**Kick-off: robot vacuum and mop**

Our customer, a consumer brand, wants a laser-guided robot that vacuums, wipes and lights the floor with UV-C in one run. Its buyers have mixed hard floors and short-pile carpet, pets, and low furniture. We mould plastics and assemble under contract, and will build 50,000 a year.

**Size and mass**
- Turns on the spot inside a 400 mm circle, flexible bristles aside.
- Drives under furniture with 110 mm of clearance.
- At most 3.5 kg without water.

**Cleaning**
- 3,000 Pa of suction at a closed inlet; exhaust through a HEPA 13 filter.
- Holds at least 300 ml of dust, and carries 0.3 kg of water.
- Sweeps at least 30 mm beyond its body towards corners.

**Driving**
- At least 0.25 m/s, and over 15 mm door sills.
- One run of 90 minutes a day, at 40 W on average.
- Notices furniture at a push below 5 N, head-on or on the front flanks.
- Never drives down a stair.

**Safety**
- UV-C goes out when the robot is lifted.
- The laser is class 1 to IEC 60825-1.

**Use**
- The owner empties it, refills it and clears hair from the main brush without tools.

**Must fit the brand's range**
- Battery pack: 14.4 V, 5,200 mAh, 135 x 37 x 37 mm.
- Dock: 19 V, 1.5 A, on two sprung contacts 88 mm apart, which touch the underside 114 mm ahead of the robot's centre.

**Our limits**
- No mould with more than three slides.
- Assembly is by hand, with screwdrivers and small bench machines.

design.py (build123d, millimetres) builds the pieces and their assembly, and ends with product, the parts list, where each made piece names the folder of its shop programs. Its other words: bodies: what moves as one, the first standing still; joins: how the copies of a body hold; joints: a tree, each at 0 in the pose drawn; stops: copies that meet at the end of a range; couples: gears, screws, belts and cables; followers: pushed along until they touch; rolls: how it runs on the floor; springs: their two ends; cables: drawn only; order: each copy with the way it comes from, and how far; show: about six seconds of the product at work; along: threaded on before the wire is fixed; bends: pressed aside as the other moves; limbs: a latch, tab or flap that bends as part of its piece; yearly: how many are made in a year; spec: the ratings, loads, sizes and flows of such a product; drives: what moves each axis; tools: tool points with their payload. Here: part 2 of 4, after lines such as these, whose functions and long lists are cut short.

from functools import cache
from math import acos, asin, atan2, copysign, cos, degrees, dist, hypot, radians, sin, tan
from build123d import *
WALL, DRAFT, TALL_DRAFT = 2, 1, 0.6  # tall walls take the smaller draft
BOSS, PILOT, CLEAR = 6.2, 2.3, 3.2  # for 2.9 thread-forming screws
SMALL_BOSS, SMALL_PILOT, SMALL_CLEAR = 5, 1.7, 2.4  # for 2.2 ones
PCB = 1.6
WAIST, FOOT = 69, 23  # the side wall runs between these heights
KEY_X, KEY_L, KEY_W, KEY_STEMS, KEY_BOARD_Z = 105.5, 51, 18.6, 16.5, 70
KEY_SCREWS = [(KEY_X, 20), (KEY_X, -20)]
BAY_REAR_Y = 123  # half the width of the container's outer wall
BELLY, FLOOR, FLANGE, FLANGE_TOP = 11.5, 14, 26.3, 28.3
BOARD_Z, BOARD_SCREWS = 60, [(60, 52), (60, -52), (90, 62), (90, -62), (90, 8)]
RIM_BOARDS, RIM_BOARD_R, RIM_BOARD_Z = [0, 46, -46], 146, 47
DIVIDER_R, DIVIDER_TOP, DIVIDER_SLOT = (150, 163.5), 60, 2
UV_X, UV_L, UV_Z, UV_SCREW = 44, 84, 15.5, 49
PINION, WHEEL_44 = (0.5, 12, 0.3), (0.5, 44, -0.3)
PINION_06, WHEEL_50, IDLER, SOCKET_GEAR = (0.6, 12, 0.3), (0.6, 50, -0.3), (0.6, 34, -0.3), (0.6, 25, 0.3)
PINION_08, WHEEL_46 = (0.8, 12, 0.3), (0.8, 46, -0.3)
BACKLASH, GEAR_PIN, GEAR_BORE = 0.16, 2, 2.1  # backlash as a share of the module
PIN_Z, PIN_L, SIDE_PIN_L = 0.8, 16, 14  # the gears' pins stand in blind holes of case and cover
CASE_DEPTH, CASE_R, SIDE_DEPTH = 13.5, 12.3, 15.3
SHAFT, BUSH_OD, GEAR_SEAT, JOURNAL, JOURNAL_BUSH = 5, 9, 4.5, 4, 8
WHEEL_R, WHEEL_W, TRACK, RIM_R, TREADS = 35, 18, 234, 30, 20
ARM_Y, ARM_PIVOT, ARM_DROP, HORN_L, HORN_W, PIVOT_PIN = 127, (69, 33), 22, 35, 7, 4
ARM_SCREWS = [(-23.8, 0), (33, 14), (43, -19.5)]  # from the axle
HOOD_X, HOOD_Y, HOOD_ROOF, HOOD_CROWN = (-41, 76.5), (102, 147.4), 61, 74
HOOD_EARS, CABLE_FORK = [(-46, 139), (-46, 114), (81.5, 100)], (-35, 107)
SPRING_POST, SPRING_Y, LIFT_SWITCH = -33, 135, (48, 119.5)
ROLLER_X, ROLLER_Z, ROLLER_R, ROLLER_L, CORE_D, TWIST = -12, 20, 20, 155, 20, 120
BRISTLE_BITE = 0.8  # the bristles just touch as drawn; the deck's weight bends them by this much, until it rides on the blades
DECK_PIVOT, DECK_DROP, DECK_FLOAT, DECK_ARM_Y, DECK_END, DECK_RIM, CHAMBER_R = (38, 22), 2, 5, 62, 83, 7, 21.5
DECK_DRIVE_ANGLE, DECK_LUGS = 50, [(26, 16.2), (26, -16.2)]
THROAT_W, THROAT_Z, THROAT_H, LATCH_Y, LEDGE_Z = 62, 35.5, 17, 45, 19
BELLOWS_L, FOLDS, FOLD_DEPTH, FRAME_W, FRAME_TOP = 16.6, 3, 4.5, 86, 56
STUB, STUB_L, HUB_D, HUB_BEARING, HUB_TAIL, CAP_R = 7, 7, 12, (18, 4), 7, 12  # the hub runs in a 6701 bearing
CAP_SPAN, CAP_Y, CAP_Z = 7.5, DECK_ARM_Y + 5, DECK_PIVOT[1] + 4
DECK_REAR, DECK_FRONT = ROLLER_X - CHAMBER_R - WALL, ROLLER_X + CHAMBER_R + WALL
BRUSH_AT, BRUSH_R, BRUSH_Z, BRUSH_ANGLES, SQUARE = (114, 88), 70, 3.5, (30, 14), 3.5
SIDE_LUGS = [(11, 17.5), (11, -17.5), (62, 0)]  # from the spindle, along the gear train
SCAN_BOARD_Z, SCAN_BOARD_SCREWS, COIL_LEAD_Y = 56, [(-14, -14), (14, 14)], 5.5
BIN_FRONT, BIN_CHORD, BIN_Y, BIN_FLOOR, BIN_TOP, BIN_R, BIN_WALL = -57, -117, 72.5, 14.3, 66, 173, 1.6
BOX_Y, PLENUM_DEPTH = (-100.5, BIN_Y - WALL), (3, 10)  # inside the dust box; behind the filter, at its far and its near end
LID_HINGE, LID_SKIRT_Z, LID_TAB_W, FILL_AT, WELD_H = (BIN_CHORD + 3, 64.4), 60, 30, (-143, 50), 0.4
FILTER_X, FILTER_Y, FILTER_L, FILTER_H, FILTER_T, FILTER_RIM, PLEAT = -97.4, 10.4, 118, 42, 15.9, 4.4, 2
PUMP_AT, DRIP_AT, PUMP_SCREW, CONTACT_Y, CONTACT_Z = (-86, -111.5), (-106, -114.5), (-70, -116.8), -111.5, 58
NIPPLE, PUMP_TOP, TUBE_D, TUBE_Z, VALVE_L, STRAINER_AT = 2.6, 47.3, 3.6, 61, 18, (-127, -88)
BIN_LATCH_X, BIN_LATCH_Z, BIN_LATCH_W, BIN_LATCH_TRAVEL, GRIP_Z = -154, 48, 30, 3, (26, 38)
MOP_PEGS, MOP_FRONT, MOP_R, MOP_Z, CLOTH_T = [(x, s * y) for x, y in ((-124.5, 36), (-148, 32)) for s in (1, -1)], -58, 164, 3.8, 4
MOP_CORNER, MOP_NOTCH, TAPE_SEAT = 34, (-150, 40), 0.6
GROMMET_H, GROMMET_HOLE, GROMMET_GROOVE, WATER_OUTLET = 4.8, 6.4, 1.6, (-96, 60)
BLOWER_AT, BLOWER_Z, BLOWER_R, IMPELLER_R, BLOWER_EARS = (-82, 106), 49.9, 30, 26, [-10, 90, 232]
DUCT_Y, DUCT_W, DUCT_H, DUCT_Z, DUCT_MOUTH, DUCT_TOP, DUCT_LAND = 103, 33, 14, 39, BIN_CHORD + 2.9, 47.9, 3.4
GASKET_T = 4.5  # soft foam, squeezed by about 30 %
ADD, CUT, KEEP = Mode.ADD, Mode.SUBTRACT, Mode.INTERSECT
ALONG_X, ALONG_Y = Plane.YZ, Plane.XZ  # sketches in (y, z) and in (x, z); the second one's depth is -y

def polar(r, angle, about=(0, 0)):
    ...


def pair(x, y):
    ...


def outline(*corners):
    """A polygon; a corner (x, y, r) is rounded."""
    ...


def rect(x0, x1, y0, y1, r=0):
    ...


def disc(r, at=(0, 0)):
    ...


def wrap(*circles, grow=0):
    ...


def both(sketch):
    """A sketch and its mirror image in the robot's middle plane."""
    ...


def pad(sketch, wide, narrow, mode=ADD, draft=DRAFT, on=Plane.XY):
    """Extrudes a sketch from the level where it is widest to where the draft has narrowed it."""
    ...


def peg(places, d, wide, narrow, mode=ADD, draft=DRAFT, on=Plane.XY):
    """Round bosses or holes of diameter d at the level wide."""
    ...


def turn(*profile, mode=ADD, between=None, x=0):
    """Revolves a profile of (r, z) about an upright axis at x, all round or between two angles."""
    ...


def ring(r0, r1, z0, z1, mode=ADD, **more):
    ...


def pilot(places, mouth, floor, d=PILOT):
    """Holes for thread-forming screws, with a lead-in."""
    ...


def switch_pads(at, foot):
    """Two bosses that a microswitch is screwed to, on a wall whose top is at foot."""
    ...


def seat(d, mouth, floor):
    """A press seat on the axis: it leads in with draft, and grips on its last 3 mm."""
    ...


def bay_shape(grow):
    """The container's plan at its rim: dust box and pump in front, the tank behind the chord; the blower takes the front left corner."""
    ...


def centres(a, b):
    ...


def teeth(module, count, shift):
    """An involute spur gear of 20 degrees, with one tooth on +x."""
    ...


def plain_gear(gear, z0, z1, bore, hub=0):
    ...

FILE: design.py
def make_idler_gear():
    return plain_gear(IDLER, 9, 13.1, disc(GEAR_BORE / 2), 2.5)


def square(side):
    return rect(-side / 2, side / 2, -side / 2, side / 2, side / 7)


def make_socket_gear():
    shoulder = WALL + HUB_BEARING[1]
    with BuildPart() as gear:  # its hub takes the roller's square stub inside the ball bearing; its tail runs in the cover
        pad(teeth(*SOCKET_GEAR), 9, 13.2, draft=0)
        turn((0, -0.5), (HUB_D / 2 - 0.3, -0.5), (HUB_D / 2 - 0.06, 0), (HUB_D / 2 + 0.04, shoulder), (6.45, shoulder), (6.55, 9), (6.94, 9), (7.01, 13.2), (0, 13.2))
        peg([(0, 0)], HUB_TAIL - 0.1, 13.2, CASE_DEPTH + 4, draft=0.5)
        pad(square(STUB + 0.3), -0.5, STUB_L + 0.2, CUT, 0.6)
        pad(square(STUB + 1), -0.5, 0.2, CUT, 30)
        peg([(0, 0)], STUB, STUB_L + 0.2, 11.2, CUT)
        peg([(0, 0)], 4.2, 11.2, CASE_DEPTH + 3, CUT)
    return gear.part


def train(*stages):
    """The axes of a gear train from its output, for stages of (driven, driver, direction)."""
    axes = [(0, 0)]
    for driven, driver, direction in stages:
        axes.append(polar(centres(driven, driver), direction, axes[-1]))
    return axes


def phases(stages, output=0):
    """The angle at which each gear of a train stands, so that its teeth are in mesh."""
    angles = [output]
    for driven, driver, direction in stages:
        angles.append(direction + 180 + 180 / driver[1] - (angles[-1] - direction) * driven[1] / driver[1])
    return angles


ARM_STAGES = [(WHEEL_46, PINION_08, -10), (WHEEL_50, PINION_06, 0), (WHEEL_44, PINION, 50)]  # 58.6 to 1
DECK_STAGES = [(SOCKET_GEAR, IDLER, 0), (IDLER, PINION_06, 0), (WHEEL_44, PINION, 0)]  # 7.6 to 1
SIDE_STAGES = [(WHEEL_44, PINION, 0)] * 3  # 49.3 to 1
ARM_AXES, DECK_AXES, SIDE_AXES = train(*ARM_STAGES), train(*DECK_STAGES), train(*SIDE_STAGES)
ARM_ROOM = [(*p, r) for p, r in zip(ARM_AXES, (20, 16.5, CASE_R, CASE_R))]
DECK_ROOM = [(*DECK_AXES[k], CASE_R) for k in (0, 3)]
SIDE_ROOM = [(*SIDE_AXES[k], CASE_R) for k in (0, 3)]
ARM_MOTOR_SCREWS = [polar(8, ARM_STAGES[2][2] + a, ARM_AXES[3]) for a in (90, -90)]
DECK_MOTOR_SCREWS, SIDE_MOTOR_SCREWS = pair(DECK_AXES[3][0], 8), pair(SIDE_AXES[3][0], 8.5)


def gear_case(room, depth, lugs, lug_d, pins, seats):
    """The open case of a gear train, with a seat under each gear at the height given."""
    pad(wrap(*room, grow=WALL), 0, depth, draft=TALL_DRAFT)
    pad(wrap(*room, grow=0.1), depth, WALL, CUT, TALL_DRAFT)
    peg(lugs, lug_d, 0, depth, draft=0.5)
    for pin, seat in zip(pins, seats):
        peg([pin], 4.2, WALL, seat)
    peg(pins, GEAR_PIN + 0.04, PIN_Z, depth, CUT, 0)


def gear_cover(room, depth, lugs, lug_d, hole, axes=()):
    """Its cover, with a lip that laps into the case against dust."""
    pad(wrap(*room, grow=WALL - 0.15), depth, depth + WALL, draft=0)
    with BuildPart(mode=Mode.PRIVATE) as lip:
        pad(wrap(*room), depth, depth - 0.4, draft=0)
        pad(wrap(*room, grow=-1), depth, depth - 0.4, CUT, 0)
        peg(lugs, lug_d + 0.4, depth, depth - 0.4, CUT, 0)
    add(lip.part)
    peg(lugs, lug_d, depth, depth + WALL, draft=0)
    peg(lugs, hole, depth, depth + WALL, CUT, 0)
    for motor in axes[3:]:  # this ring keeps the pinion on its shaft
        peg([motor], 5.6, depth, 9.4)
        peg([motor], 3.1, 9.4, depth, CUT)
    for pin in axes[1:3]:
        peg([pin], 4.6, depth + WALL, PIN_Z + PIN_L + 0.8)
        peg([pin], GEAR_PIN + 0.1, depth, PIN_Z + PIN_L + 0.1, CUT, 0.5)


# ---- Wheel modules. The arm is drawn about the axle, with z outward; the right one first
ARM_HINGE = ARM_PIVOT[0], ARM_PIVOT[1] - WHEEL_R
HORN_TIP, HORN_Z = (ARM_HINGE[0], ARM_HINGE[1] + HORN_L), ARM_PIVOT[1] + HORN_L
BUSH_Z, PIVOT_HOLE = (-3, CASE_DEPTH - 4.5), PIVOT_PIN + 0.2


@cache
def make_right_arm():
    (x, y), tip, inboard = ARM_HINGE, HORN_TIP, HOOD_Y[0] + WALL + 0.4 - ARM_Y
    with BuildPart() as arm:
        pad(outline((55, -8), (x, y - 4.5, 3), (x + 4.5, y - 4.5, 3), (x + 4.5, y + 6), (x + HORN_W / 2, y + 9), (x + HORN_W / 2, tip[1] + 3.5, 3.4), (x - HORN_W / 2, tip[1] + 3.5, 3.4), (x - HORN_W / 2, 20), (55, 14)), 0, 3, draft=0)
        for edge in (x - HORN_W / 2, x + HORN_W / 2 - 1.6):  # flanges stiffen the horn
            pad(rect(edge, edge + 1.6, y, y + 23), 0, -4.5)
            pad(rect(edge, edge + 1.6, y, y + 28), 3, 9)
        gear_case(ARM_ROOM, CASE_DEPTH, ARM_SCREWS, SMALL_BOSS, ARM_AXES[1:3], (2.3, 4.4))
        pilot(ARM_SCREWS, CASE_DEPTH, 1.2, SMALL_PILOT)
        peg([(0, 0)], 13, 0, BUSH_Z[0] - 1)
        seat(BUSH_OD, WALL, BUSH_Z[0])
        peg([(0, 0)], 7, BUSH_Z[0] - 1, BUSH_Z[0], CUT, 3)
        peg([ARM_AXES[3]], 10.1, 0, WALL, CUT, 0)
        peg(ARM_MOTOR_SCREWS, 2.8, 0, WALL, CUT, 0)
        peg([ARM_HINGE], 8.2, 0, inboard, draft=0.5)  # the long eye, which grips the pivot pin in its middle
        peg([ARM_HINGE], 8.2, 3, HOOD_Y[1] - WALL - 0.4 - ARM_Y, draft=0.5)
        with Locations(ARM_HINGE):
            turn((0, inboard), (PIVOT_PIN / 2 + 0.19, inboard), (PIVOT_PIN / 2, -2.9), (PIVOT_PIN / 2, 0), (PIVOT_PIN / 2 + 0.19, 20), (0, 20), mode=CUT)
        peg([tip], BOSS, 3, SPRING_Y - ARM_Y - 1)  # the spring hooks under the head of a screw in this boss
        pilot([tip], SPRING_Y - ARM_Y - 1, 0.3)
        peg([tip], 4, 0, -5, draft=0.5)  # finger for the lift switch
    return arm.part


def make_left_arm():
    with BuildPart() as arm:
        add(make_right_arm().mirror(Plane.XY))
    return arm.part


@cache
def make_right_arm_cover():
    with BuildPart() as cover:
        gear_cover(ARM_ROOM, CASE_DEPTH, ARM_SCREWS, SMALL_BOSS, SMALL_CLEAR, ARM_AXES)
        peg([(0, 0)], JOURNAL_BUSH + 3.6, CASE_DEPTH, BUSH_Z[1] - 0.4)
        seat(JOURNAL_BUSH, BUSH_Z[1] - 0.4, BUSH_Z[1] + 4)
        peg([(0, 0)], JOURNAL + 1, CASE_DEPTH + WALL, BUSH_Z[1] + 4, CUT, 3)
    return cover.part


def make_left_arm_cover():
    with BuildPart() as cover:
        add(make_right_arm_cover().mirror(Plane.XY))
    return cover.part


AXLE_Z, AXLE_STEPS = (-18, 13.4), (2.1, 8.4)


def axle_shank():
    """Each step passes freely through what goes on before it: the gear's knurl through the inner bush, the outer journal through the gear."""
    r, seat, journal, (z0, z1), (s0, s1) = SHAFT / 2 - 0.015, GEAR_SEAT / 2, JOURNAL / 2 - 0.015, AXLE_Z, AXLE_STEPS
    return [(r, z0), (r, s0 - 0.3), (seat, s0), (seat, s1), (journal, s1 + 0.3), (journal, z1 - 0.4), (journal - 0.4, z1), (0, z1)]


def make_axle():
    z0 = AXLE_Z[0]
    with BuildPart() as axle:  # knurled under the wheel and under the gear
        turn((0, z0 - 1.6), (4, z0 - 1.6, 0.4), (4, z0), *axle_shank())
    return axle.part


def make_wheel():
    h = WHEEL_W / 2
    with BuildPart() as wheel:  # z points outward, toward the arm
        turn((SHAFT / 2 - 0.07, 0), (SHAFT / 2 - 0.07, -2.9), (SHAFT / 2 - 0.02, 1.5 - h), (SHAFT / 2 + 0.3, 1 - h), (4.8, 1 - h), (5.2, -h), (RIM_R - 0.1, -h), (RIM_R, 0), (RIM_R - 0.1, h), (RIM_R - 1.9, h), (RIM_R - 2.2, 2 - h), (6.5, 2 - h), (4.9, 3.2 - h), (4.7, 5.6), (SHAFT / 2 - 0.015, 5.6))
        with PolarLocations(0, 8):
            pad(rect(4, RIM_R - 1, -0.7, 0.7), 2 - h, 4, draft=0.5)
    return wheel.part


def make_tyre():
    h = WHEEL_W / 2
    with BuildPart() as tyre:
        turn((RIM_R, 0), (RIM_R - 0.1, -h), (WHEEL_R - 2, -h), (WHEEL_R - 1.9, 0), (WHEEL_R - 2, h), (RIM_R - 0.1, h))
        for side, start in ((1, 0), (-1, 180 / TREADS)):  # two rows of blocks, staggered
            with PolarLocations(0, TREADS, start):
                turn((WHEEL_R - 2.5, 0), (WHEEL_R, 0), (WHEEL_R - 0.1, side * (h - 1)), (WHEEL_R - 1, side * h), (WHEEL_R - 2.5, side * h), between=(-5.8, 5.8))
    return tyre.part


def horn_edge(z, angle):
    """Where the horn's rear edge crosses a height, with the arm dropped by an angle."""
    a = radians(angle)
    return ARM_PIVOT[0] - (z - ARM_PIVOT[1]) * tan(a) - HORN_W / 2 / cos(a)


def motor_notch(mode):
    """The wheel motor stands out of the hood here."""
    pad(rect(33, 64.9, HOOD_Y[0] - 1, HOOD_Y[0] + 3), FLANGE_TOP, HOOD_ROOF - 4, mode, 0.5)


@cache
def make_left_hood():
    (x0, x1), (y0, y1), wheel_y = HOOD_X, HOOD_Y, TRACK / 2
    arch = lambda r: Plane.XZ * disc(r, (0, WHEEL_R))
    with BuildPart() as hood:
        pad(rect(x0, x1, y0, y1, 4), FLANGE_TOP, HOOD_ROOF, draft=TALL_DRAFT)
        fillet(hood.faces().sort_by(Axis.Z)[-1].edges(), 2)
        for grow, mode in ((WALL, ADD), (0, CUT)):  # the arch over the wheel
            with BuildPart(mode=Mode.PRIVATE) as crown:
                pad(rect(-40, 40, wheel_y - 10.8 - grow, wheel_y + 10.8 + grow), HOOD_ROOF - WALL - 1 + grow, HOOD_CROWN + 1)
                extrude(arch(HOOD_CROWN - WHEEL_R - WALL + grow), -200, mode=KEEP)
            add(crown.part, mode=mode)
        pad(rect(x0 + WALL, x1 - WALL, y0 + WALL, y1 - WALL, 2), FLANGE_TOP, HOOD_ROOF - WALL, CUT, TALL_DRAFT)
        motor_notch(CUT)
        pad(rect(horn_edge(HOOD_ROOF, ARM_DROP), ARM_PIVOT[0] + HORN_W / 2, ARM_Y - 5.5, SPRING_Y + 4), HOOD_ROOF, HOOD_ROOF - WALL, CUT, 0)  # its ends are the arm's stops
        for x, y in HOOD_EARS:
            inward = (min(max(x, x0 + 1.2), x1 - 1.2), min(y, y1 - 1.2) + 3.5 * (x > x1))
            pad(wrap((x, y, 3.7), (*inward, 3.7)), FLANGE_TOP, FLANGE_TOP + WALL, draft=0)
        pad(rect(x0 + WALL, x1 - WALL, y0 + WALL, y1 - WALL, 2), FLANGE_TOP, HOOD_ROOF - WALL, CUT, TALL_DRAFT)
        peg(HOOD_EARS, CLEAR, FLANGE_TOP, FLANGE_TOP + WALL, CUT, 0)
        peg([ARM_PIVOT], PIVOT_HOLE, -y0 + 1, -y1 - 1, CUT, 0, ALONG_Y)
        peg([(SPRING_POST, SPRING_Y)], BOSS, HOOD_ROOF, HORN_Z - 1)
        pilot([(SPRING_POST, SPRING_Y)], HORN_Z - 1, HOOD_ROOF - 0.7)
        x, y = CABLE_FORK
        pad(Compound([rect(x - 2.5, x + 2.5, y + dy - 0.8, y + dy + 0.8) for dy in (-2, 2)]), HOOD_ROOF, HOOD_CROWN, draft=0.5)
        switch_pads([LIFT_SWITCH], HOOD_ROOF)
    return hood.part


def make_right_hood():
    with BuildPart() as hood:
        add(make_left_hood().mirror(Plane.XZ))
    return hood.part


# ---- Roller deck
DECK_DRIVE = Plane((ROLLER_X, DECK_END, ROLLER_Z), x_dir=(cos(radians(DECK_DRIVE_ANGLE)), 0, sin(radians(DECK_DRIVE_ANGLE))), z_dir=(0, 1, 0))
THROAT_TOP, DECK_TAIL, DECK_EAR, DECK_LUG_Y = THROAT_Z + THROAT_H / 2 + 3.5, DECK_PIVOT[0] + 5, [(DECK_FRONT, 15), (21.5, 25)], (56, 64)
DECK_SLOTS = [(-DECK_END, HUB_D / 2 + 0.5), (DECK_END, CAP_R + 0.2)]  # for the drive hub and the bearing cap: depth along -y, radius
DECK_LUG_X = DECK_REAR - 10
DECK_LUG_Z = FLOOR + (DECK_PIVOT[0] - DECK_LUG_X) * sin(radians(DECK_DROP))
DECK_HOLES = [(p.X, p.Z) for p in (DECK_DRIVE.from_local_coords((*lug, 0)) for lug in DECK_LUGS)]


def chamber(r, foot):
    lean = (ROLLER_Z - foot) * tan(radians(DRAFT))
    with BuildSketch() as sketch:
        with BuildLine():
            ThreePointArc((ROLLER_X - r, ROLLER_Z), (ROLLER_X, ROLLER_Z + r), (ROLLER_X + r, ROLLER_Z))
            Polyline((ROLLER_X + r, ROLLER_Z), (ROLLER_X + r + lean, foot), (ROLLER_X - r - lean, foot), (ROLLER_X - r, ROLLER_Z))
        make_face()
    return sketch.sketch


def throat(grow=0):
    w, h = THROAT_W / 2 + grow, THROAT_H / 2 + grow
    return rect(-w, w, -h, h, 3 + grow)


def deck_throat():
    return Pos(0, THROAT_Z) * throat()

def make_deck():
    (px, pz), tail = DECK_PIVOT, DECK_TAIL
    with BuildPart() as deck:
        pad(chamber(CHAMBER_R + WALL, DECK_RIM), -DECK_END, DECK_END + 1, draft=0, on=ALONG_Y)
        pad(rect(-60, 60, -DECK_END, DECK_END + 5), DECK_RIM, 60, KEEP, TALL_DRAFT)
        pad(rect(DECK_REAR - 0.3, ROLLER_X - 2, -THROAT_W / 2 - 4.5, THROAT_W / 2 + 4.5), DECK_RIM, THROAT_TOP, draft=TALL_DRAFT)
        with BuildPart(mode=Mode.PRIVATE) as plate:  # it carries the gear case
            pad(outline((DECK_REAR, 15), *DECK_EAR, (21, 33, 3), (8, 37), (-3, 54.5, 3), (-12, 54.5, 3), (DECK_REAR + 2, 30)), -DECK_END, 3 - DECK_END, draft=0, on=ALONG_Y)
            pad(rect(-60, 60, DECK_END - 2.4, DECK_END + 5), DECK_RIM, 60, KEEP, 0.5)
        add(plate.part)
        with BuildPart(mode=Mode.PRIVATE) as arms:
            pad(outline((DECK_FRONT - 2, 16), (tail, 16), (tail - 0.5, pz + 1), (px, pz + 4), (DECK_FRONT - 2, pz + 4)), -70, 70, draft=0, on=ALONG_Y)
            pad(both(rect(0, 60, DECK_ARM_Y - 1.4, DECK_ARM_Y + 1.6)), FLOOR, 32, KEEP, TALL_DRAFT)
        add(arms.part)
        for s in (1, -1):
            peg([DECK_PIVOT], 4, s * (DECK_ARM_Y + 1), s * (DECK_ARM_Y + 7), draft=0, on=ALONG_Y)
        pad(both(rect(DECK_LUG_X, DECK_REAR + 1, *DECK_LUG_Y)), DECK_LUG_Z, DECK_LUG_Z + 2.5, draft=0)  # the deck hangs by these lugs when the robot is lifted
        for x0, x1 in ((DECK_REAR - 1.4, DECK_REAR + 1), (DECK_FRONT - 1, DECK_FRONT + 1.4)):  # ledges for the guard's latches
            pad(both(rect(x0, x1, LATCH_Y - 5, LATCH_Y + 5)), DECK_RIM, LEDGE_Z, draft=0.5)
        with BuildPart(mode=Mode.PRIVATE) as room:
            pad(chamber(CHAMBER_R, DECK_RIM), -DECK_END, DECK_END, draft=0, on=ALONG_Y)
            pad(rect(-60, 60, WALL - DECK_END, DECK_END - WALL), DECK_RIM, 60, KEEP, TALL_DRAFT)
            pad(rect(DECK_REAR + 1.7, ROLLER_X - 4, -THROAT_W / 2 - 2.5, THROAT_W / 2 + 2.5), DECK_RIM, THROAT_TOP - WALL, draft=TALL_DRAFT)
        add(room.part, mode=CUT)
        pad(deck_throat(), DECK_REAR - 1, DECK_REAR + 3, CUT, 0, ALONG_X)
        for y, r in DECK_SLOTS:
            pad(chamber(r, DECK_RIM), y - 3, y + 3, CUT, 0, ALONG_Y)
        peg(DECK_HOLES, SMALL_CLEAR, -DECK_END, 3 - DECK_END, CUT, 0, ALONG_Y)
    return deck.part


def make_deck_case():
    with BuildPart() as case:
        gear_case(DECK_ROOM, CASE_DEPTH, DECK_LUGS, SMALL_BOSS + 0.6, DECK_AXES[1:3], (8.8, 4.4))
        pilot(DECK_LUGS, CASE_DEPTH, CASE_DEPTH / 2, SMALL_PILOT)
        pilot(DECK_LUGS, 0, CASE_DEPTH / 2, SMALL_PILOT)
        d, width = HUB_BEARING
        peg([DECK_AXES[0]], d + 3.6, WALL, WALL + width + 0.5)
        seat(d + 0.04, WALL + width + 0.5, WALL)
        peg([DECK_AXES[0]], d - 1.6, 0, WALL, CUT, 0)
        peg([DECK_AXES[3]], 10.1, 0, WALL, CUT, 0)
        peg(DECK_MOTOR_SCREWS, 2.8, 0, WALL, CUT, 0)
    return case.part


def make_deck_cover():
    with BuildPart() as cover:
        gear_cover(DECK_ROOM, CASE_DEPTH, DECK_LUGS, SMALL_BOSS + 0.6, SMALL_CLEAR, DECK_AXES)
        peg([DECK_AXES[0]], HUB_TAIL + 3.6, CASE_DEPTH + WALL, CASE_DEPTH + 4)
        peg([DECK_AXES[0]], HUB_TAIL + 0.1, CASE_DEPTH, CASE_DEPTH + 4, CUT, 0.5)
    return cover.part


def make_pivot_cap():
    with BuildPart() as cap:
        pad(wrap((-2, 0, 3.2), (CAP_SPAN, 0, 3.2)), 0, WALL, draft=0)
        pad(rect(-2.1, 2.1, -1.2, 1.2), 0, DECK_PIVOT[1] + 2.15 - CAP_Z, draft=0)  # this tongue closes the saddle
        peg([(CAP_SPAN, 0)], CLEAR, 0, WALL, CUT, 0)
    return cap.part


COLLAR, COLLAR_LIP, BELLOWS_ENDS = 0.8, 1.1, (-WALL, BELLOWS_L + WALL)  # along the bellows, from the deck's rear face


def bellows_folds(inset, mode=ADD):
    """Three deep folds, 0.6 thick, which shear as the deck floats."""
    pitch = (BELLOWS_L - 2 * COLLAR) / FOLDS
    fold = [(0.05, 0.6), (0.45, 0.6 + FOLD_DEPTH), (0.55, 0.6 + FOLD_DEPTH), (0.95, 0.6)]
    levels = [(0, 0.6), *[(COLLAR + (k + f) * pitch, g) for k in range(FOLDS) for f, g in fold], (BELLOWS_L, 0.6)]
    loft([Plane.XY.offset(z) * throat(g - inset) for z, g in levels], ruled=True, mode=mode)


def bellows_bore(mode):
    bellows_folds(1.5, mode)
    pad(throat(-0.9), BELLOWS_ENDS[0] - COLLAR, BELLOWS_ENDS[1] + COLLAR, mode, 0)


def make_bellows():
    z0, z1 = BELLOWS_ENDS
    with BuildPart() as bellows:  # soft silicone, 30 Shore A; its collars button into the deck and the throat frame as grommets do
        bellows_folds(0)
        pad(throat(), z0, z1, draft=0)
        for z in (z0 - COLLAR, 0, BELLOWS_L - COLLAR, z1):
            pad(throat(COLLAR_LIP), z, z + COLLAR, draft=0)
        bellows_bore(CUT)
    return bellows.part


def make_throat_frame():
    with BuildPart() as frame:  # y points down
        pad(rect(-FRAME_W / 2, FRAME_W / 2, THROAT_Z - FRAME_TOP, THROAT_Z - FLOOR - 0.2, 2), 0, WALL, draft=0)
        pad(throat(), 0, WALL, CUT, 0)
    return frame.part


def make_throat_gasket():
    with BuildPart() as gasket:
        pad(throat(6.5), 0, GASKET_T, draft=0)
        pad(throat(1.5), 0, GASKET_T, CUT, 0)
    return gasket.part


GUARD_Z, GUARD_LIP, HOOK_Z, GUARD_LATCHES = DECK_RIM - WALL, ROLLER_X - 19, LEDGE_Z + 0.5, [(DECK_REAR - 1.5, -1), (DECK_FRONT + 1.5, 1)]


def latch_windows():
    """The mould reaches the hooks through these."""
    return both(Compound([rect(x - s * 1.5, x + s * 0.12, LATCH_Y - 4.5, LATCH_Y + 4.5) for x, s in GUARD_LATCHES]))


def make_roller_guard():
    with BuildPart() as guard:
        pad(outline((DECK_REAR - 3.2, GUARD_Z), (DECK_FRONT + 1.5, GUARD_Z), (DECK_FRONT + 4, DECK_RIM - 0.9), (DECK_FRONT + 4, DECK_RIM), (DECK_REAR - 3.2, DECK_RIM)), 0.3 - DECK_END, DECK_END + 5, draft=0, on=ALONG_Y)
        pad(rect(ROLLER_X - 16.5, ROLLER_X + 16.5, -80, 80, 3), DECK_RIM, GUARD_Z, CUT, 0)
        pad(rect(GUARD_LIP - 1.5, GUARD_LIP, -80, 80), GUARD_Z, GUARD_Z - 2.8, draft=0)  # the rubber lip lies on this rib
        pad(rect(ROLLER_X - CAP_R, ROLLER_X + CAP_R, -DECK_END - 5, -DECK_END - 3.1), DECK_RIM, DECK_RIM + 4)  # this keeps the bearing cap, and with it the roller, on the drive
        for dx in (-19, 19):  # these locate the guard between the deck's end walls
            pad(both(rect(ROLLER_X + dx - 1.8, ROLLER_X + dx + 1.8, DECK_END - 3.9, DECK_END - WALL - 0.1)), DECK_RIM, DECK_RIM + 3, draft=3)
        for x, s in GUARD_LATCHES:  # their 55 degree ramps let go at a finger's pull of 18 N a side
            hook = outline((x + s * 0.12, DECK_RIM), (x + s * 1.5, DECK_RIM), (x + s * 1.2, HOOK_Z + 3), (x + s * 0.3, HOOK_Z + 3), (x - s * 0.85, HOOK_Z + 0.6), (x - s * 0.85, HOOK_Z), (x, HOOK_Z - 0.6))
            with BuildPart(mode=Mode.PRIVATE) as latches:
                pad(hook, -60, 60, draft=0, on=ALONG_Y)
                pad(both(rect(-60, 60, LATCH_Y - 4, LATCH_Y + 4)), DECK_RIM, HOOK_Z + 4, KEEP)
            add(latches.part)
        pad(latch_windows(), GUARD_Z, DECK_RIM, CUT, 0)
    return guard.part


def make_guard_lip():
    with BuildPart() as lip:
        pad(rect(-80, 80, 0.4, GUARD_Z, 0.5), 0, 1, draft=0)
    return lip.part


def make_roller_core():
    with BuildPart() as core:
        ring(CORE_D / 2 - WALL, CORE_D / 2, -ROLLER_L / 2, ROLLER_L / 2)
    return core.part


SLEEVE_BORE, SLEEVE_R, BRUSH_SPAN = CORE_D - 0.6, CORE_D / 2 + 1.5, (5 - ROLLER_L / 2, ROLLER_L / 2 - 1)


def make_roller_sleeve():
    with BuildPart() as sleeve:  # two spiral blades
        blade = rect(CORE_D / 2 + 0.7, ROLLER_R - BRISTLE_BITE, -0.8, 0.8).face()
        ring(SLEEVE_BORE / 2, SLEEVE_R, -ROLLER_L / 2, ROLLER_L / 2)
        with PolarLocations(0, 2):
            add(Pos(0, 0, BRUSH_SPAN[0]) * Solid.extrude_linear_with_rotation(blade, (0, 0, 0), (0, 0, BRUSH_SPAN[1] - BRUSH_SPAN[0]), TWIST))
    return sleeve.part


def make_bristle_strip():
    tufts, start, length = 25, BRUSH_SPAN[0], BRUSH_SPAN[1] - BRUSH_SPAN[0]
    with BuildPart() as strip:
        back = Solid.extrude_linear_with_rotation(rect(SLEEVE_R, SLEEVE_R + 1.5, -2.2, 2.2).face(), (0, 0, 0), (0, 0, length), TWIST)
        add(Pos(0, 0, start) * back)
        with Locations(*[Pos(0, 0, start + length * f) * Rot(0, 0, TWIST * f) * Rot(0, 90, 0) for f in ((k + 0.5) / tufts for k in range(tufts))]):
            pad(disc(2.2), ROLLER_R - 0.1, SLEEVE_R + 0.8, draft=7)
    return strip.part


def roller_end(flange):
    """The hair flange and the spigot in the core; z points out of the roller."""
    r = CORE_D / 2 - WALL
    turn((0, 1.5), (flange - 0.5, 1.5), (flange, 1), (flange, 0), (r - 0.03, 0), (r - 0.12, -9), (r - 1.6, -9), (r - 1.8, -0.3), (0, -0.3))


def make_drive_plug():
    hub = DECK_END - 0.5 - ROLLER_L / 2
    with BuildPart() as plug:
        roller_end(14.5)
        peg([(0, 0)], 10, 1.5, hub - 0.3)  # it stops on the socket gear's hub
        pad(square(STUB + 0.1), hub - 0.3, hub + STUB_L, draft=0.5)
        pad(square(STUB - 0.03), hub + STUB_L, hub + STUB_L + 0.5, draft=30)
        peg([(0, 0)], 6, -0.3, hub - 2, CUT)
        peg([(0, 0)], 3, hub - 2, hub + STUB_L - 1.5, CUT, 0.5)
    return plug.part


def make_idle_plug():
    with BuildPart() as plug:
        roller_end(CAP_R)
        peg([(0, 0)], 6.4, -0.3, -7)
        peg([(0, 0)], 3, -7, 1.5, CUT, 0)
    return plug.part


def make_bearing_cap():
    foot = DECK_RIM - ROLLER_Z
    shape = lambda r: outline((-r, foot + CAP_R - r), (r, foot + CAP_R - r), (r, r, r - 0.05), (-r, r, r - 0.05))
    with BuildPart() as cap:  # it fills the deck's slot and stands on the guard; z points out of the roller
        pad(shape(CAP_R), 0, 6.5, draft=0.5)
        pad(shape(CAP_R - 1.7), 6.5, 1.6, CUT)
        peg([(0, 0)], 9.4, 1.6, 6.5)
        seat(6, 0, 4)
        peg([(0, 0)], 4.4, 4, 6.5, CUT, 0)
    return cap.part


# ---- Side brushes. The drive is drawn about its spindle
def lug_webs(half):
    """What ties each lug to the case's wall."""
    roots = [(u, copysign(CASE_R + 1.3, v)) if v else (SIDE_AXES[3][0] + CASE_R + 1.3, 0) for u, v in SIDE_LUGS]
    return Compound([wrap((*lug, half), (*root, half)) for lug, root in zip(SIDE_LUGS, roots)])


def make_side_case():
    with BuildPart() as case:
        gear_case(SIDE_ROOM, SIDE_DEPTH, SIDE_LUGS, BOSS + 0.4, SIDE_AXES[1:3], (2.3, 5.8))
        pad(lug_webs(1.1), 0, SIDE_DEPTH, draft=0.5)
        peg(SIDE_AXES[3:], 4.8, WALL, 8.8)  # this ring keeps the pinion on its shaft
        peg(SIDE_AXES[3:], 2.7, 8.8, WALL, CUT, 0.5)
        peg(SIDE_LUGS, CLEAR + 0.2, SIDE_DEPTH, 0, CUT, 0.5)
        peg([(0, 0)], 13, 0, -7)
        seat(BUSH_OD, WALL, -6)
        peg([(0, 0)], 7, -7, -6, CUT, 3)
    return case.part


def make_side_cover():
    with BuildPart() as cover:
        gear_cover(SIDE_ROOM, SIDE_DEPTH, SIDE_LUGS, BOSS + 0.4, CLEAR)
        pad(lug_webs(3), SIDE_DEPTH, SIDE_DEPTH + WALL, draft=0)
        peg(SIDE_LUGS, CLEAR, SIDE_DEPTH, SIDE_DEPTH + WALL, CUT, 0)
        for at, foot in zip(SIDE_AXES, (5.8, 9.2, 12.7)):  # they keep the gears down
            peg([at], 4.6, SIDE_DEPTH, foot)
            peg([at], GEAR_PIN + 0.12, foot, PIN_Z + SIDE_PIN_L + 0.1, CUT, 0.5)
        peg([SIDE_AXES[3]], 6.6, SIDE_DEPTH, SIDE_DEPTH + WALL, CUT, 0)
        peg(SIDE_MOTOR_SCREWS, 2.8, SIDE_DEPTH, SIDE_DEPTH + WALL, CUT, 0)
    return cover.part


BRUSH_SCREW_Z, HUB_TOP, SPINDLE_TAP = BRUSH_Z + 1.7, BRUSH_Z + 7.5, (2, 6, 1.6, 7.5)  # M2: thread and its depth, drill and its depth
SPINDLE_Z = BRUSH_SCREW_Z + 1.4, FLANGE_TOP + 5.6


def make_spindle(tapped=True):
    r, (z0, z1), (d, thread, drill, depth) = SHAFT / 2 - 0.015, SPINDLE_Z, SPINDLE_TAP
    with BuildPart() as spindle:  # knurled under the gear, square in the brush, and tapped for the brush's screw
        turn((0, HUB_TOP + 0.1), (r, HUB_TOP + 0.1), (r, z1 - 0.4), (r - 0.4, z1), (0, z1))
        pad(rect(-SQUARE / 2, SQUARE / 2, -SQUARE / 2, SQUARE / 2), z0, HUB_TOP + 0.1, draft=0)
        if tapped:
            turn((0, z0), (d / 2, z0), (d / 2, z0 + thread), (drill / 2, z0 + thread), (drill / 2, z0 + depth), (0, z0 + depth + 0.3 * drill), mode=CUT)
    return spindle.part


def make_felt_washer():
    with BuildPart() as washer:
        ring(SHAFT / 2, 6, 0, 2)
    return washer.part


TUFT_ROOT, TUFT_Z, HUB_ARM, KNEE_R, KNEE_Z = 13, 6.6, 24, 52, 2.3


def make_brush_hub():
    tuft = make_tuft()
    with BuildPart() as hub:
        turn((0, HUB_TOP), (8, HUB_TOP, 2), (11.5, BRUSH_Z + 4.5, 2), (11.6, TUFT_Z), (11.5, BRUSH_Z), (10, BRUSH_Z), (9.8, BRUSH_Z + 3.6), (7.4, HUB_TOP - 1.6), (3.9, HUB_TOP - 1.6), (3.8, BRUSH_Z),
             (2.4, BRUSH_Z), (2.3, BRUSH_SCREW_Z), (0, BRUSH_SCREW_Z))
        with PolarLocations(0, 3):
            for face in (TUFT_Z - 2.1, TUFT_Z + 2.1):
                pad(outline((10.4, -3.3), (HUB_ARM, -3, 0.6), (HUB_ARM, 3, 0.6), (10.4, 3.3)), TUFT_Z, face, draft=2)
            add(tuft, mode=CUT)  # it is moulded over the tufts' roots
        pad(rect(-SQUARE / 2 - 0.08, SQUARE / 2 + 0.08, -SQUARE / 2 - 0.08, SQUARE / 2 + 0.08), HUB_TOP, SPINDLE_Z[0], CUT, 0.5)
        peg([(0, 0)], 2.2, BRUSH_SCREW_Z, SPINDLE_Z[0], CUT, 0)
    return hub.part


def make_tuft():
    bundles, fork, tip_half = 5, 42, 5
    spread = lambda k, half: half * (2 * k / bundles - 1)
    fan = [p for k in range(bundles) for p in ((BRUSH_R, spread(k, tip_half) + 0.2), (BRUSH_R, spread(k + 1, tip_half) - 0.2), (fork, spread(k + 1, 2.2)))]
    with BuildPart() as tuft:  # a fan of bristles, as it lies pressed on the floor
        pad(outline((TUFT_ROOT, 1.7), (TUFT_ROOT, -1.7), (HUB_ARM + 1, -1.7), (fork, -2.2), *fan, (HUB_ARM + 1, 1.7)), 0, 10, draft=0)
        pad(outline((TUFT_ROOT, TUFT_Z - 0.9), (HUB_ARM + 2, TUFT_Z - 0.9), (KNEE_R, KNEE_Z - 1.1, 80), (BRUSH_R, 0), (BRUSH_R, 2.7), (KNEE_R, KNEE_Z + 1.1, 80), (HUB_ARM + 2, TUFT_Z + 0.9), (TUFT_ROOT, TUFT_Z + 0.9)), -10, 10, KEEP, 0, ALONG_Y)
    return tuft.part


def tank_profile(wall):
    return (0, BIN_FLOOR + wall), (164 - wall / 2, BIN_FLOOR + wall), (BIN_R - 0.5 - wall, FOOT - 0.5 + wall / 2), (BIN_R - wall, BIN_TOP), (0, BIN_TOP)


TANK_X, INSIDE_Y, BIN_INSIDE, LID_Z = BIN_CHORD - BIN_WALL, BAY_REAR_Y - WALL, BIN_FLOOR + WALL, BIN_TOP + WELD_H
FILTER_Z = BIN_INSIDE + FILTER_H / 2 + 0.1
FILTER_WINDOW = FILTER_Y - FILTER_L / 2 + FILTER_RIM, FILTER_Y + FILTER_L / 2 - FILTER_RIM


def pump_room(grow=0):
    return rect(BIN_CHORD - grow, BIN_FRONT - WALL + grow, -INSIDE_Y - grow, BOX_Y[0] - 1.8 + grow, 1.5 + grow)


def latch_room(grow=0):
    half = BIN_LATCH_W / 2 + 2.6 + grow
    return rect(-180, BIN_LATCH_X + 5.5 + grow, -half, half, 1.5 + grow)


def plenum(grow=0):
    """The way of the clean air, from behind the filter to the port; it deepens as it gathers air."""
    (y0, y1), (d0, d1) = FILTER_WINDOW, PLENUM_DEPTH
    return outline((TANK_X + grow, y0 - grow), (TANK_X + grow, INSIDE_Y + grow), (TANK_X - d1 - grow, INSIDE_Y + grow), (TANK_X - d1 - grow, y1), (TANK_X - d0 - grow, y0 - grow))


def rear_room(*less):
    """What lies behind the chord wall, without the latch's room; without the plenum too, it is the tank."""
    with BuildSketch() as sketch:
        add(rect(-176, TANK_X, -INSIDE_Y, INSIDE_Y))
        for room in (latch_room(BIN_WALL), *less):
            add(room, mode=CUT)
    return sketch.sketch


def at_rim(room, grow):
    with BuildSketch() as sketch:
        add(room)
        Circle(BIN_R - WALL, mode=KEEP)
        offset(amount=grow, kind=Kind.INTERSECTION)
    return sketch.sketch


def container_outside():
    with BuildPart() as outside:
        turn(*tank_profile(0))
        pad(bay_shape(0), BIN_TOP, BIN_FLOOR, KEEP, TALL_DRAFT)
        pad(rect(-200, 0, -200, BAY_REAR_Y), BIN_TOP, BIN_FLOOR, KEEP, TALL_DRAFT)
    return outside.part


def bin_inlet():
    return rect(-THROAT_W / 2 + 1, THROAT_W / 2 - 1, THROAT_Z - THROAT_H / 2, THROAT_Z + THROAT_H / 2, 3)


def duct_shape(grow=0):
    w, h = DUCT_W / 2 + grow, DUCT_H / 2 + grow
    return rect(-w, w, -h, h, 1.5 + grow)


def bin_outlet():
    return Pos(DUCT_Y, DUCT_Z) * duct_shape()


def contact_notch():
    return rect(CONTACT_Y - 6.05, CONTACT_Y + 6.05, CONTACT_Z, BIN_TOP)


def tube_hole():
    """The suction tube is drawn through this tight hole, from the pump's room into the tank."""
    return disc(TUBE_D / 2 - 0.2, (PUMP_AT[1] + 3, TUBE_Z))


def make_container():
    with BuildPart() as tub:
        add(container_outside())
        pad(lid_opening(0), BIN_TOP, BIN_INSIDE, CUT, TALL_DRAFT)  # 350 ml of dust
        for room, floor in ((rear_room(plenum(BIN_WALL)), BIN_INSIDE), (plenum(), BIN_INSIDE), (pump_room(), BIN_INSIDE), (latch_room(), GRIP_Z[1] + WALL)):  # 300 ml of water, and the dry rooms
            with BuildPart(mode=Mode.PRIVATE) as hollow:
                turn(*tank_profile(WALL))
                pad(room, BIN_TOP, floor, KEEP, TALL_DRAFT)
            add(hollow.part, mode=CUT)
        with BuildPart(mode=Mode.PRIVATE) as grip:  # two fingers hook under the rear wall here, while the thumb presses the latch
            turn((0, BIN_FLOOR), (180, BIN_FLOOR), (180, GRIP_Z[0]), (BIN_R - 2.4, GRIP_Z[0]), (BIN_R - 2.6, GRIP_Z[1]), (0, GRIP_Z[1]))
            pad(latch_room(), BIN_FLOOR, GRIP_Z[1], KEEP, TALL_DRAFT)
        add(grip.part, mode=CUT)
        pad(rect(-180, -168, -BIN_LATCH_W / 2 - 0.5, BIN_LATCH_W / 2 + 0.5), BIN_TOP, BIN_LATCH_Z - BIN_LATCH_TRAVEL, CUT)  # the latch shows here, and stops on the sill
        peg([(BIN_LATCH_X, 0)], 3.8, GRIP_Z[1] + WALL, BIN_LATCH_Z + 2, draft=0.5)  # guide of its spring
        pad(bin_inlet(), BIN_FRONT + 1, BIN_FRONT - 3, CUT, 0, ALONG_X)
        pad(bin_outlet(), BIN_CHORD + 1, TANK_X - 1, CUT, 0, ALONG_X)
        pad(rect(TANK_X - 1.5, BIN_CHORD + 1.5, *FILTER_WINDOW), BIN_TOP, BIN_INSIDE + FILTER_RIM, CUT, TALL_DRAFT)  # the filter's window; the tank lid closes its top
        x, end = FILTER_X + 0.05, FILTER_Y - FILTER_L / 2 - 0.2  # the filter's foot stands behind these ribs, and its top tips out
        pad(Compound([rect(x, x + 1.6, FILTER_Y + dy - 6, FILTER_Y + dy + 6) for dy in (-45, 0, 45)]), BIN_INSIDE, BIN_INSIDE + 4)
        pad(rect(BIN_CHORD - 0.5, x - 6, end - 1.8, end), BIN_INSIDE, FILTER_Z, draft=TALL_DRAFT)
        for y0, y1 in ((BOX_Y[0] - 3, BOX_Y[0] + 1), (BOX_Y[1] - 1, BOX_Y[1] + 3)):  # notches for the lid's pins and for its tab
            pad(rect(LID_HINGE[0] - 1.65, LID_HINGE[0] + 1.65, y0, y1), BIN_TOP, LID_HINGE[1] - 1.55, CUT)
        pad(rect(BIN_FRONT - 3, BIN_FRONT + 1, -LID_TAB_W / 2 - 0.4, LID_TAB_W / 2 + 0.4), BIN_TOP, BIN_TOP - WALL, CUT)
        pad(contact_notch(), BIN_FRONT + 1, BIN_FRONT - 3, CUT, 0, ALONG_X)
        pad(tube_hole(), BIN_CHORD + 1, TANK_X - 1, CUT, 0, ALONG_X)
        with Locations(PUMP_AT):
            turn((5.97, BIN_INSIDE), (7.4, BIN_INSIDE), (7.3, BIN_INSIDE + 3.5), (6.4, BIN_INSIDE + 3.5), (5.97, BIN_INSIDE + 2.9))
        x, y = PUMP_SCREW
        pad(wrap((x, y, 3.7), (x, -INSIDE_Y, 1.2)), BIN_INSIDE, CONTACT_Z - 0.5, draft=TALL_DRAFT)
        peg([PUMP_SCREW], 4.2, BIN_FLOOR, CONTACT_Z - 9, CUT, 0.5)
        pilot([PUMP_SCREW], CONTACT_Z - 0.5, CONTACT_Z - 7.5, SMALL_PILOT)
        peg([DRIP_AT], NIPPLE + 0.2, BIN_INSIDE, BIN_INSIDE + 5, draft=0.5)
        peg([DRIP_AT], 4, BIN_FLOOR, MOP_Z + 4.5)
        peg([DRIP_AT], 1.4, MOP_Z + 4.5, BIN_INSIDE + 5, CUT, 0.5)
        peg(MOP_PEGS, 4.5, BIN_FLOOR, BIN_FLOOR - GROMMET_H, draft=0.5)  # the mop plate's grommets push on to these
        peg(MOP_PEGS, 4.4, BIN_FLOOR - GROMMET_H, BIN_FLOOR - GROMMET_H - 1.5, draft=15)
        peg(MOP_PEGS, 1.8, BIN_FLOOR - GROMMET_H - 1.5, BIN_FLOOR, CUT)
    return tub.part


def make_tank_lid():
    top, ear, (y0, y1), tank = BIN_TOP + WALL, LID_HINGE[0] + 4, BOX_Y, rear_room(plenum(BIN_WALL))
    with BuildPart() as lid:
        pad(disc(BIN_R - 0.2), LID_Z, top, draft=0)
        ears = [(BIN_CHORD, y0 - 1.8), (ear, y0 - 1.8), (ear, y0 - 0.1), (BIN_CHORD, y0 - 0.1), (BIN_CHORD, y1 + 0.1), (ear, y1 + 0.1), (ear, BIN_Y), (BIN_CHORD, BIN_Y)]
        pad(outline((-200, -BAY_REAR_Y), (BIN_CHORD, -BAY_REAR_Y), *ears, (BIN_CHORD, BAY_REAR_Y), (-200, BAY_REAR_Y)), LID_Z, top, KEEP, 0)
        pad(at_rim(rear_room(), 1.1), LID_Z, BIN_TOP, draft=20)  # an unbroken energy director round tank and plenum, drawn as it stands before it melts
        for room in (tank, plenum()):
            pad(at_rim(room, 0.65), BIN_TOP, LID_Z, CUT, 20)
        with BuildPart(mode=Mode.PRIVATE) as tongue:  # it locates the lid and traps the flash
            pad(at_rim(tank, -0.1), LID_Z, BIN_TOP - 1.5, draft=0)
            pad(at_rim(tank, -1.5), LID_Z, BIN_TOP - 1.5, CUT, 0)
        add(tongue.part)
        pad(rect(TANK_X, BIN_CHORD, FILTER_WINDOW[0] + 0.08, FILTER_WINDOW[1] - 0.08), LID_Z, FILTER_Z + FILTER_H / 2 - FILTER_RIM, draft=TALL_DRAFT)  # the top of the filter's window
        pad(outline((BIN_CHORD - 0.8, top), (BIN_CHORD + 0.1, top), (BIN_CHORD + 0.1, top - 1)), -y0 - 12, 12 - y1, CUT, 0, ALONG_Y)  # the open dust lid stops beside its pins only
        pad(rect(-180, BIN_LATCH_X - 5.5, -BIN_LATCH_W / 2 - 0.5, BIN_LATCH_W / 2 + 0.5, 1), top, LID_Z, CUT, 0)  # room for the thumb on the latch
        pad(rect(BIN_LATCH_X - 2.2, BIN_LATCH_X + 1.1, -7.2, 7.2), top, LID_Z, CUT, 0)
        peg([FILL_AT], 14, top, LID_Z, CUT, 0)
    return lid.part


def make_pump_cover():
    top, ear, wall, seat = BIN_TOP + 1.6, LID_HINGE[0] + 4.3, BOX_Y[0] - 1.8, CONTACT_Z - 0.5
    with BuildPart() as cover:  # pump, valve and tubes are reached under it
        pad(outline((BIN_CHORD + 0.3, -BAY_REAR_Y), (BIN_FRONT, -BAY_REAR_Y, 3), (BIN_FRONT, BOX_Y[0] - 0.2), (ear, BOX_Y[0] - 0.2), (ear, wall - 0.3), (BIN_CHORD + 0.3, wall - 0.3)), BIN_TOP, top, draft=0)
        for y in (0.75 - INSIDE_Y, wall - 0.75):  # these ribs locate it between the walls
            pad(rect(ear + 2, PUMP_SCREW[0] - 8, y - 0.6, y + 0.6), BIN_TOP, BIN_TOP - 2, draft=3)
        peg([PUMP_SCREW], 7.8, BIN_TOP, seat)
        peg([(PUMP_AT[0] + 4.2, PUMP_AT[1])], 3, BIN_TOP, PUMP_TOP + 0.1)  # it keeps the pump in its seat
        peg([PUMP_SCREW], 5.2, top, seat + 1.2, CUT)
        peg([PUMP_SCREW], SMALL_CLEAR, seat + 1.2, seat, CUT, 0)
    return cover.part


def lid_opening(inset):
    return rect(BIN_CHORD + inset, BIN_FRONT - WALL - inset, BOX_Y[0] + inset, BOX_Y[1] - inset, max(1.5 - inset, 0.5))


def make_dust_lid():
    (x, z), y0, y1 = LID_HINGE, BOX_Y[0] + 0.25, BOX_Y[1] - 0.25
    with BuildPart() as lid:
        pad(rect(x, BIN_FRONT - WALL - 0.25, y0, y1, 1.4), BIN_TOP - WALL, BIN_TOP, draft=0)
        pad(rect(BIN_FRONT - 5, BIN_FRONT + 8, -LID_TAB_W / 2, LID_TAB_W / 2, 2), BIN_TOP - WALL, BIN_TOP, draft=0)  # a finger lifts it by this tab, which overhangs the box
        peg([LID_HINGE], 3.2, -y0, -y1, draft=0, on=ALONG_Y)
        pad(outline((x, z), (x, z - 1.5), (x + 2, z - 1.5), (x + 14, BIN_TOP - WALL), (x + 14, z)), -y0, -y1, draft=0, on=ALONG_Y)  # it thickens toward the hinge
        peg([LID_HINGE], 3, 1.9 - y0, -y1 - 1.9, draft=0, on=ALONG_Y)
        with BuildPart(mode=Mode.PRIVATE) as skirt:  # it carries the seal
            pad(lid_opening(3.5), z, LID_SKIRT_Z, draft=0.5)
            pad(lid_opening(4.7), LID_SKIRT_Z, z, CUT, 0.5)
        add(skirt.part)
        for x0, x1, dz in ((FILTER_X - 0.45, FILTER_X + 5, -3), (FILTER_X - 8, FILTER_X + 1, 0.25)):  # these ribs press the filter on its gasket and keep it down
            pad(Compound([rect(x0, x1, FILTER_Y + dy - 0.8, FILTER_Y + dy + 0.8) for dy in (-45, -15, 15, 45)]), z, FILTER_Z + FILTER_H / 2 + dz, draft=0.5)
    return lid.part


def make_lid_seal():
    with BuildPart() as seal:  # a band with a long lip, which bends on the dust box's walls and holds the lid shut with 6 N
        pad(lid_opening(2.6), 0, 2.4, draft=0)
        pad(lid_opening(-0.35), 0, 0.8, draft=0)
        pad(lid_opening(3.5), 0, 2.4, CUT, 0)
    return seal.part


FLAP_TOP, FLAP_ROOT, FLAP_T = THROAT_H / 2 + 9, THROAT_H / 2 + 3, 0.5


def make_dust_flap():
    with BuildPart() as flap:  # it hangs over the inlet by its bonded top edge; the air lifts it, and it keeps the dust in
        pad(rect(-THROAT_W / 2 - 1.5, THROAT_W / 2 + 1.5, -FLAP_TOP, THROAT_H / 2 + 2.5, 3), 0, FLAP_T, draft=0)
    return flap.part


def make_fill_plug():
    with BuildPart() as plug:
        turn((0, -0.8), (9.5, -0.8), (9.5, 0), (7.2, 0), (7.2, 1.6), (7.6, 1.9), (6.8, 4), (5.6, 4), (5.8, 0.4), (0, 0.4))
        peg([(0, 0)], 0.8, -0.8, 0.4, CUT, 0)  # air follows the water in through this hole
    return plug.part


def make_bin_latch():
    x, z, top, half = BIN_LATCH_X, BIN_LATCH_Z, LID_Z, BIN_LATCH_W / 2
    with BuildPart() as latch:
        pad(rect(x - 5, x + 5.15, -half - 2.2, half + 2.2, 1.5), z, top, draft=0.5)
        pad(outline((x - 4, -half), (x - 4, half), (1.2 - BIN_R, half, 1), (0.6 - BIN_R, 0), (1.2 - BIN_R, -half, 1)), z, z + 5)  # the thumb presses this ledge
        pad(outline((x - 2, top), (x + 1, top), (x + 0.95, top + 1.8), (x - 1.2, top + 4.8), (x - 1.94, top + 4.8)), -7, 7, draft=0, on=ALONG_Y)
        pad(rect(x - 3.4, x + 3.5, -half - 0.5, half + 0.5, 1), z, top - 1.6, CUT, 0.5)
        pad(rect(3 - BIN_R, x - 5.2, 1.7 - half, half - 1.7, 1), z, z + 3.3, CUT)
    return latch.part


def filter_shape(inset):
    return rect(inset - FILTER_L / 2, FILTER_L / 2 - inset, inset - FILTER_H / 2, FILTER_H / 2 - inset, 3.2 - inset)


def make_filter_frame():
    with BuildPart() as frame:  # the grid faces the dust; element, foam and mesh slide out at the back, and y points down
        pad(filter_shape(0), FILTER_T, 0, draft=0.5)
        pad(filter_shape(1.5), FILTER_T, 1.4, CUT, 0.5)
        with GridLocations(18.6, 18.2, 6, 2):
            pad(rect(-8.5, 8.5, -8.3, 8.3, 1.5), 1.4, 0, CUT, 0)
        pad(rect(-10, 10, 1.4 - FILTER_H / 2, 3 - FILTER_H / 2), 0, -8)  # it is tipped out by this tab
    return frame.part


def filter_layer(thickness):
    with BuildPart() as layer:
        pad(filter_shape(1.65), 0, thickness, draft=0)
    return layer.part


def make_mesh_filter():
    return filter_layer(0.5)


def make_foam_filter():
    return filter_layer(2)


HEPA_T = 12


def make_hepa_filter():
    with BuildPart() as hepa:  # 55 pleats in a card rim, 0.04 m2 of medium
        pad(filter_shape(1.65), 0, HEPA_T, draft=0)
        for at, way in ((0, 1), (HEPA_T, -1)):
            x = way * PLEAT / 4
            with GridLocations(PLEAT, 1, round(FILTER_L / PLEAT) - 4, 1):
                pad(outline((x - 0.7, at), (x + 0.7, at), (x, at + (HEPA_T - 0.8) * way)), 4 - FILTER_H / 2, FILTER_H / 2 - 4, CUT, 0, ALONG_Y)
    return hepa.part


def make_filter_gasket():
    with BuildPart() as gasket:  # it comes with the element, spans the seam to the frame, and seals round the window
        pad(filter_shape(0), 0, GASKET_T, draft=0)
        pad(rect(FILTER_RIM - FILTER_L / 2, FILTER_L / 2 - FILTER_RIM, FILTER_RIM - FILTER_H / 2, FILTER_H / 2 - FILTER_RIM, 1), 0, GASKET_T, CUT, 0)
    return gasket.part


def mop_shape(grow):
    x, width = MOP_NOTCH
    with BuildSketch() as sketch:
        Circle(MOP_R + grow)
        add(rect(-200, MOP_FRONT + grow, -200, 200), mode=KEEP)
        fillet(sketch.vertices().group_by(Axis.X)[-1], MOP_CORNER + grow)
        add(rect(-200, x - grow, grow - width / 2, width / 2 - grow, 5 - grow), mode=CUT)  # the notch under the container's grip
    return sketch.sketch


def hook_shape(length, grow=0):
    return rect(-10 - grow, 10 + grow, -length / 2 - grow, length / 2 + grow, 2)


# the cloth is held along its whole leading edge, round both corners, and at the rear
TAPE_L, PATCH_L = 90, 30
TAPES = [Pos(MOP_FRONT - 12, s * (TAPE_L / 2 + 1)) for s in (1, -1)]
PATCHES = [Pos(x, s * y) * Rot(0, 0, s * a) for x, y, a in ((-88, 111, 78), (-136, 62, 155)) for s in (1, -1)]


def make_mop_plate():
    top, (x, y), seat = MOP_Z + WALL, WATER_OUTLET, BIN_FLOOR - (GROMMET_H - GROMMET_GROOVE) / 2
    with BuildPart() as plate:
        pad(mop_shape(0), MOP_Z, top + 2.5)
        pad(mop_shape(-1.6), top + 2.5, top, CUT)
        for wall, mode in ((1.3, ADD), (0, CUT)):  # the water runs to the middle, and from there to two equal outlets
            for run in (((*DRIP_AT, 3), (DRIP_AT[0], 0, 1.5)), ((DRIP_AT[0], 0, 1.5), (x, 0, 1.5)), ((x, -y, 2), (x, y, 2))):
                pad(wrap(*run, grow=wall), top, top + 2, mode, 0)
        for places, length in ((TAPES, TAPE_L), (PATCHES, PATCH_L)):
            with Locations(*places):
                pad(hook_shape(length, 0.2), MOP_Z, MOP_Z + TAPE_SEAT, CUT, 0)
        peg(pair(x, y), 2, top, MOP_Z, CUT, 0)
        peg(MOP_PEGS, 13.6, top, seat)
        peg(MOP_PEGS, 10.3, MOP_Z, seat - GROMMET_GROOVE, CUT)
        peg(MOP_PEGS, GROMMET_HOLE, seat - GROMMET_GROOVE, seat, CUT, 0)
    return plate.part


def make_grommet():
    lip, neck = (GROMMET_H - GROMMET_GROOVE) / 2, GROMMET_HOLE / 2
    with BuildPart() as grommet:
        turn((2, 0), (4.75, 0, 1), (4.75, lip), (neck, lip), (neck, GROMMET_H - lip), (4.75, GROMMET_H - lip), (4.75, GROMMET_H, 1), (2, GROMMET_H))
    return grommet.part


def make_mop_cloth():
    with BuildPart() as cloth:  # its pile is pressed 0.2 between floor and plate
        pad(mop_shape(0), 0, CLOTH_T, draft=0)
    return cloth.part


def make_hook_tape(length):
    with BuildPart() as tape:
        pad(hook_shape(length), 0, 1, draft=0)
    return tape.part

def duct_plan(grow):
    x, half = BLOWER_AT[0], DUCT_W / 2 + grow
    return outline((DUCT_MOUTH - 1, DUCT_Y - half), (x + half, DUCT_Y - half, half - 1), (x + half, DUCT_Y + half, half - 1), (DUCT_MOUTH - 1, DUCT_Y + half))


def make_air_duct():
    ears, foot = [polar(BLOWER_R + 4, a, BLOWER_AT) for a in BLOWER_EARS], DUCT_Z - DUCT_H / 2 - 1.8
    with BuildPart() as duct:  # its mouth faces the way the container comes in
        pad(duct_plan(2.2), DUCT_TOP, foot)
        pad(disc(19.5, BLOWER_AT), DUCT_TOP - WALL, DUCT_TOP, draft=0)  # land of the blower's gasket
        half = DUCT_W / 2 + DUCT_LAND
        for edge in (DUCT_Z - DUCT_H / 2 - DUCT_LAND, DUCT_Z + DUCT_H / 2 + DUCT_LAND):  # the flange that carries the gasket
            pad(rect(DUCT_MOUTH - 1, DUCT_MOUTH + 2, DUCT_Y - half, DUCT_Y + half), DUCT_TOP, edge, draft=TALL_DRAFT)
        pad(rect(DUCT_MOUTH - 2, DUCT_MOUTH, 0, 200), BLOWER_Z, FLOOR, CUT, 0)
        for ear, a in zip(ears, BLOWER_EARS):
            pad(wrap((*ear, 3.6), (*polar(16, a, BLOWER_AT), 3.6)), DUCT_TOP - WALL, DUCT_TOP, draft=0)
        add(duct_bore(), mode=CUT)
        peg([BLOWER_AT], 24, DUCT_TOP, DUCT_Z, CUT, 0)
        peg(ears, CLEAR, DUCT_TOP, DUCT_TOP - WALL, CUT, 0)
    return duct.part


def duct_bore():
    with BuildPart() as bore:
        pad(bin_outlet(), DUCT_MOUTH, BLOWER_AT[0] + DUCT_W, draft=TALL_DRAFT, on=ALONG_X)
        pad(duct_plan(0.1), FLOOR, DUCT_TOP, KEEP, 0)
    return bore.part


def make_duct_gasket():
    with BuildPart() as gasket:
        pad(duct_shape(DUCT_LAND), 0, GASKET_T, draft=0)
        pad(duct_shape(-0.8), 0, GASKET_T, CUT, 0)
    return gasket.part


def make_blower_gasket():
    with BuildPart() as gasket:
        ring(13, 19, 0, 3)
    return gasket.part


# ---- Circuit boards, bare
MAIN_OUTLINE = [(42, -74), (96, -74), (96, -24), (126, -24), (126, 24), (96, 24), (96, 74), (42, 74)]
KEY_OUTLINE = [(KEY_X - 30, -24), (KEY_X + 23, -24), (KEY_X + 23, 24), (KEY_X - 30, 24)]
UV_OUTLINE = [(-7.5, -UV_SCREW - 4.5), (7.5, -UV_SCREW - 4.5), (7.5, UV_SCREW + 4.5), (-7.5, UV_SCREW + 4.5)]
RIM_OUTLINE = [(-13, -13), (12, -13), (12, 13), (-13, 13)]
SCAN_OUTLINE, SCAN_SOCKET, SCAN_MOTOR_PADS, WIRE_PITCH = [(-19, -19), (29, -19), (29, 19), (-19, 19)], (20, -19), (4, -15), 3.6
BOARD_CORNER, RIM_SOCKET, KEY_SOCKET, UV_SOCKET = 2, (-9, 0), (KEY_X - 30, 0), (-4, -20)
SOCKETS = {  # on the main board: x, y, the row's direction, pins
    "blower": (46, 48.5, 90, 4), "speaker": (46, 37.5, 90, 2), "roller": (52.5, 30, 90, 2), "UV": (52, 22, 90, 2), "keys": (72, 0, 90, 4), "scanner": (52, -26, 90, 5),
    "pump": (46, -52, 90, 2), "wall sensor": (78, -61, 0, 4), "main switch": (64.5, -61, 0, 2), "battery": (112, -12, 90, 3),
    "charging pads": (103, 8, 90, 2), "centre rim board": (126, 0, 90, 4),
    **{f"{hand} {name}": (x, s * y, row, pins) for hand, s in (("left", 1), ("right", -1)) for name, x, y, row, pins in (
        ("wheel", 51.5, 70, 0, 6), ("lift switch", 46, 61, 90, 3), ("outer cliff sensor", 75.5, 70, 0, 3), ("rim board", 87.5, 70, 0, 4),
        ("front cliff sensor", 92, 52, 90, 3), ("brush", 92, 43, 90, 2), ("bumper switch", 92, 34, 90, 3))},
}


def bare_board(corners, holes, d):
    with BuildPart() as board:
        pad(outline(*[(*c, BOARD_CORNER) for c in corners]), 0, PCB, draft=0)
        peg(holes, d, 0, PCB, CUT, 0)
    return board.part


def make_main_board():
    return bare_board(MAIN_OUTLINE, BOARD_SCREWS, CLEAR)


def make_key_board():
    return bare_board(KEY_OUTLINE, KEY_SCREWS, CLEAR)


def make_uv_board():
    return bare_board(UV_OUTLINE, pair(0, UV_SCREW), SMALL_CLEAR)


def make_rim_board():
    with BuildPart() as board:
        add(bare_board(RIM_OUTLINE, [(0, 0)], CLEAR))
        pad(wrap((DIVIDER_R[0] - RIM_BOARD_R + 0.4, 0, DIVIDER_SLOT / 2), (20, 0, DIVIDER_SLOT / 2)), 0, PCB, CUT, 0)  # it straddles the chassis' divider
    return board.part


def make_scanner_board():
    return bare_board(SCAN_OUTLINE, SCAN_BOARD_SCREWS, SMALL_CLEAR)
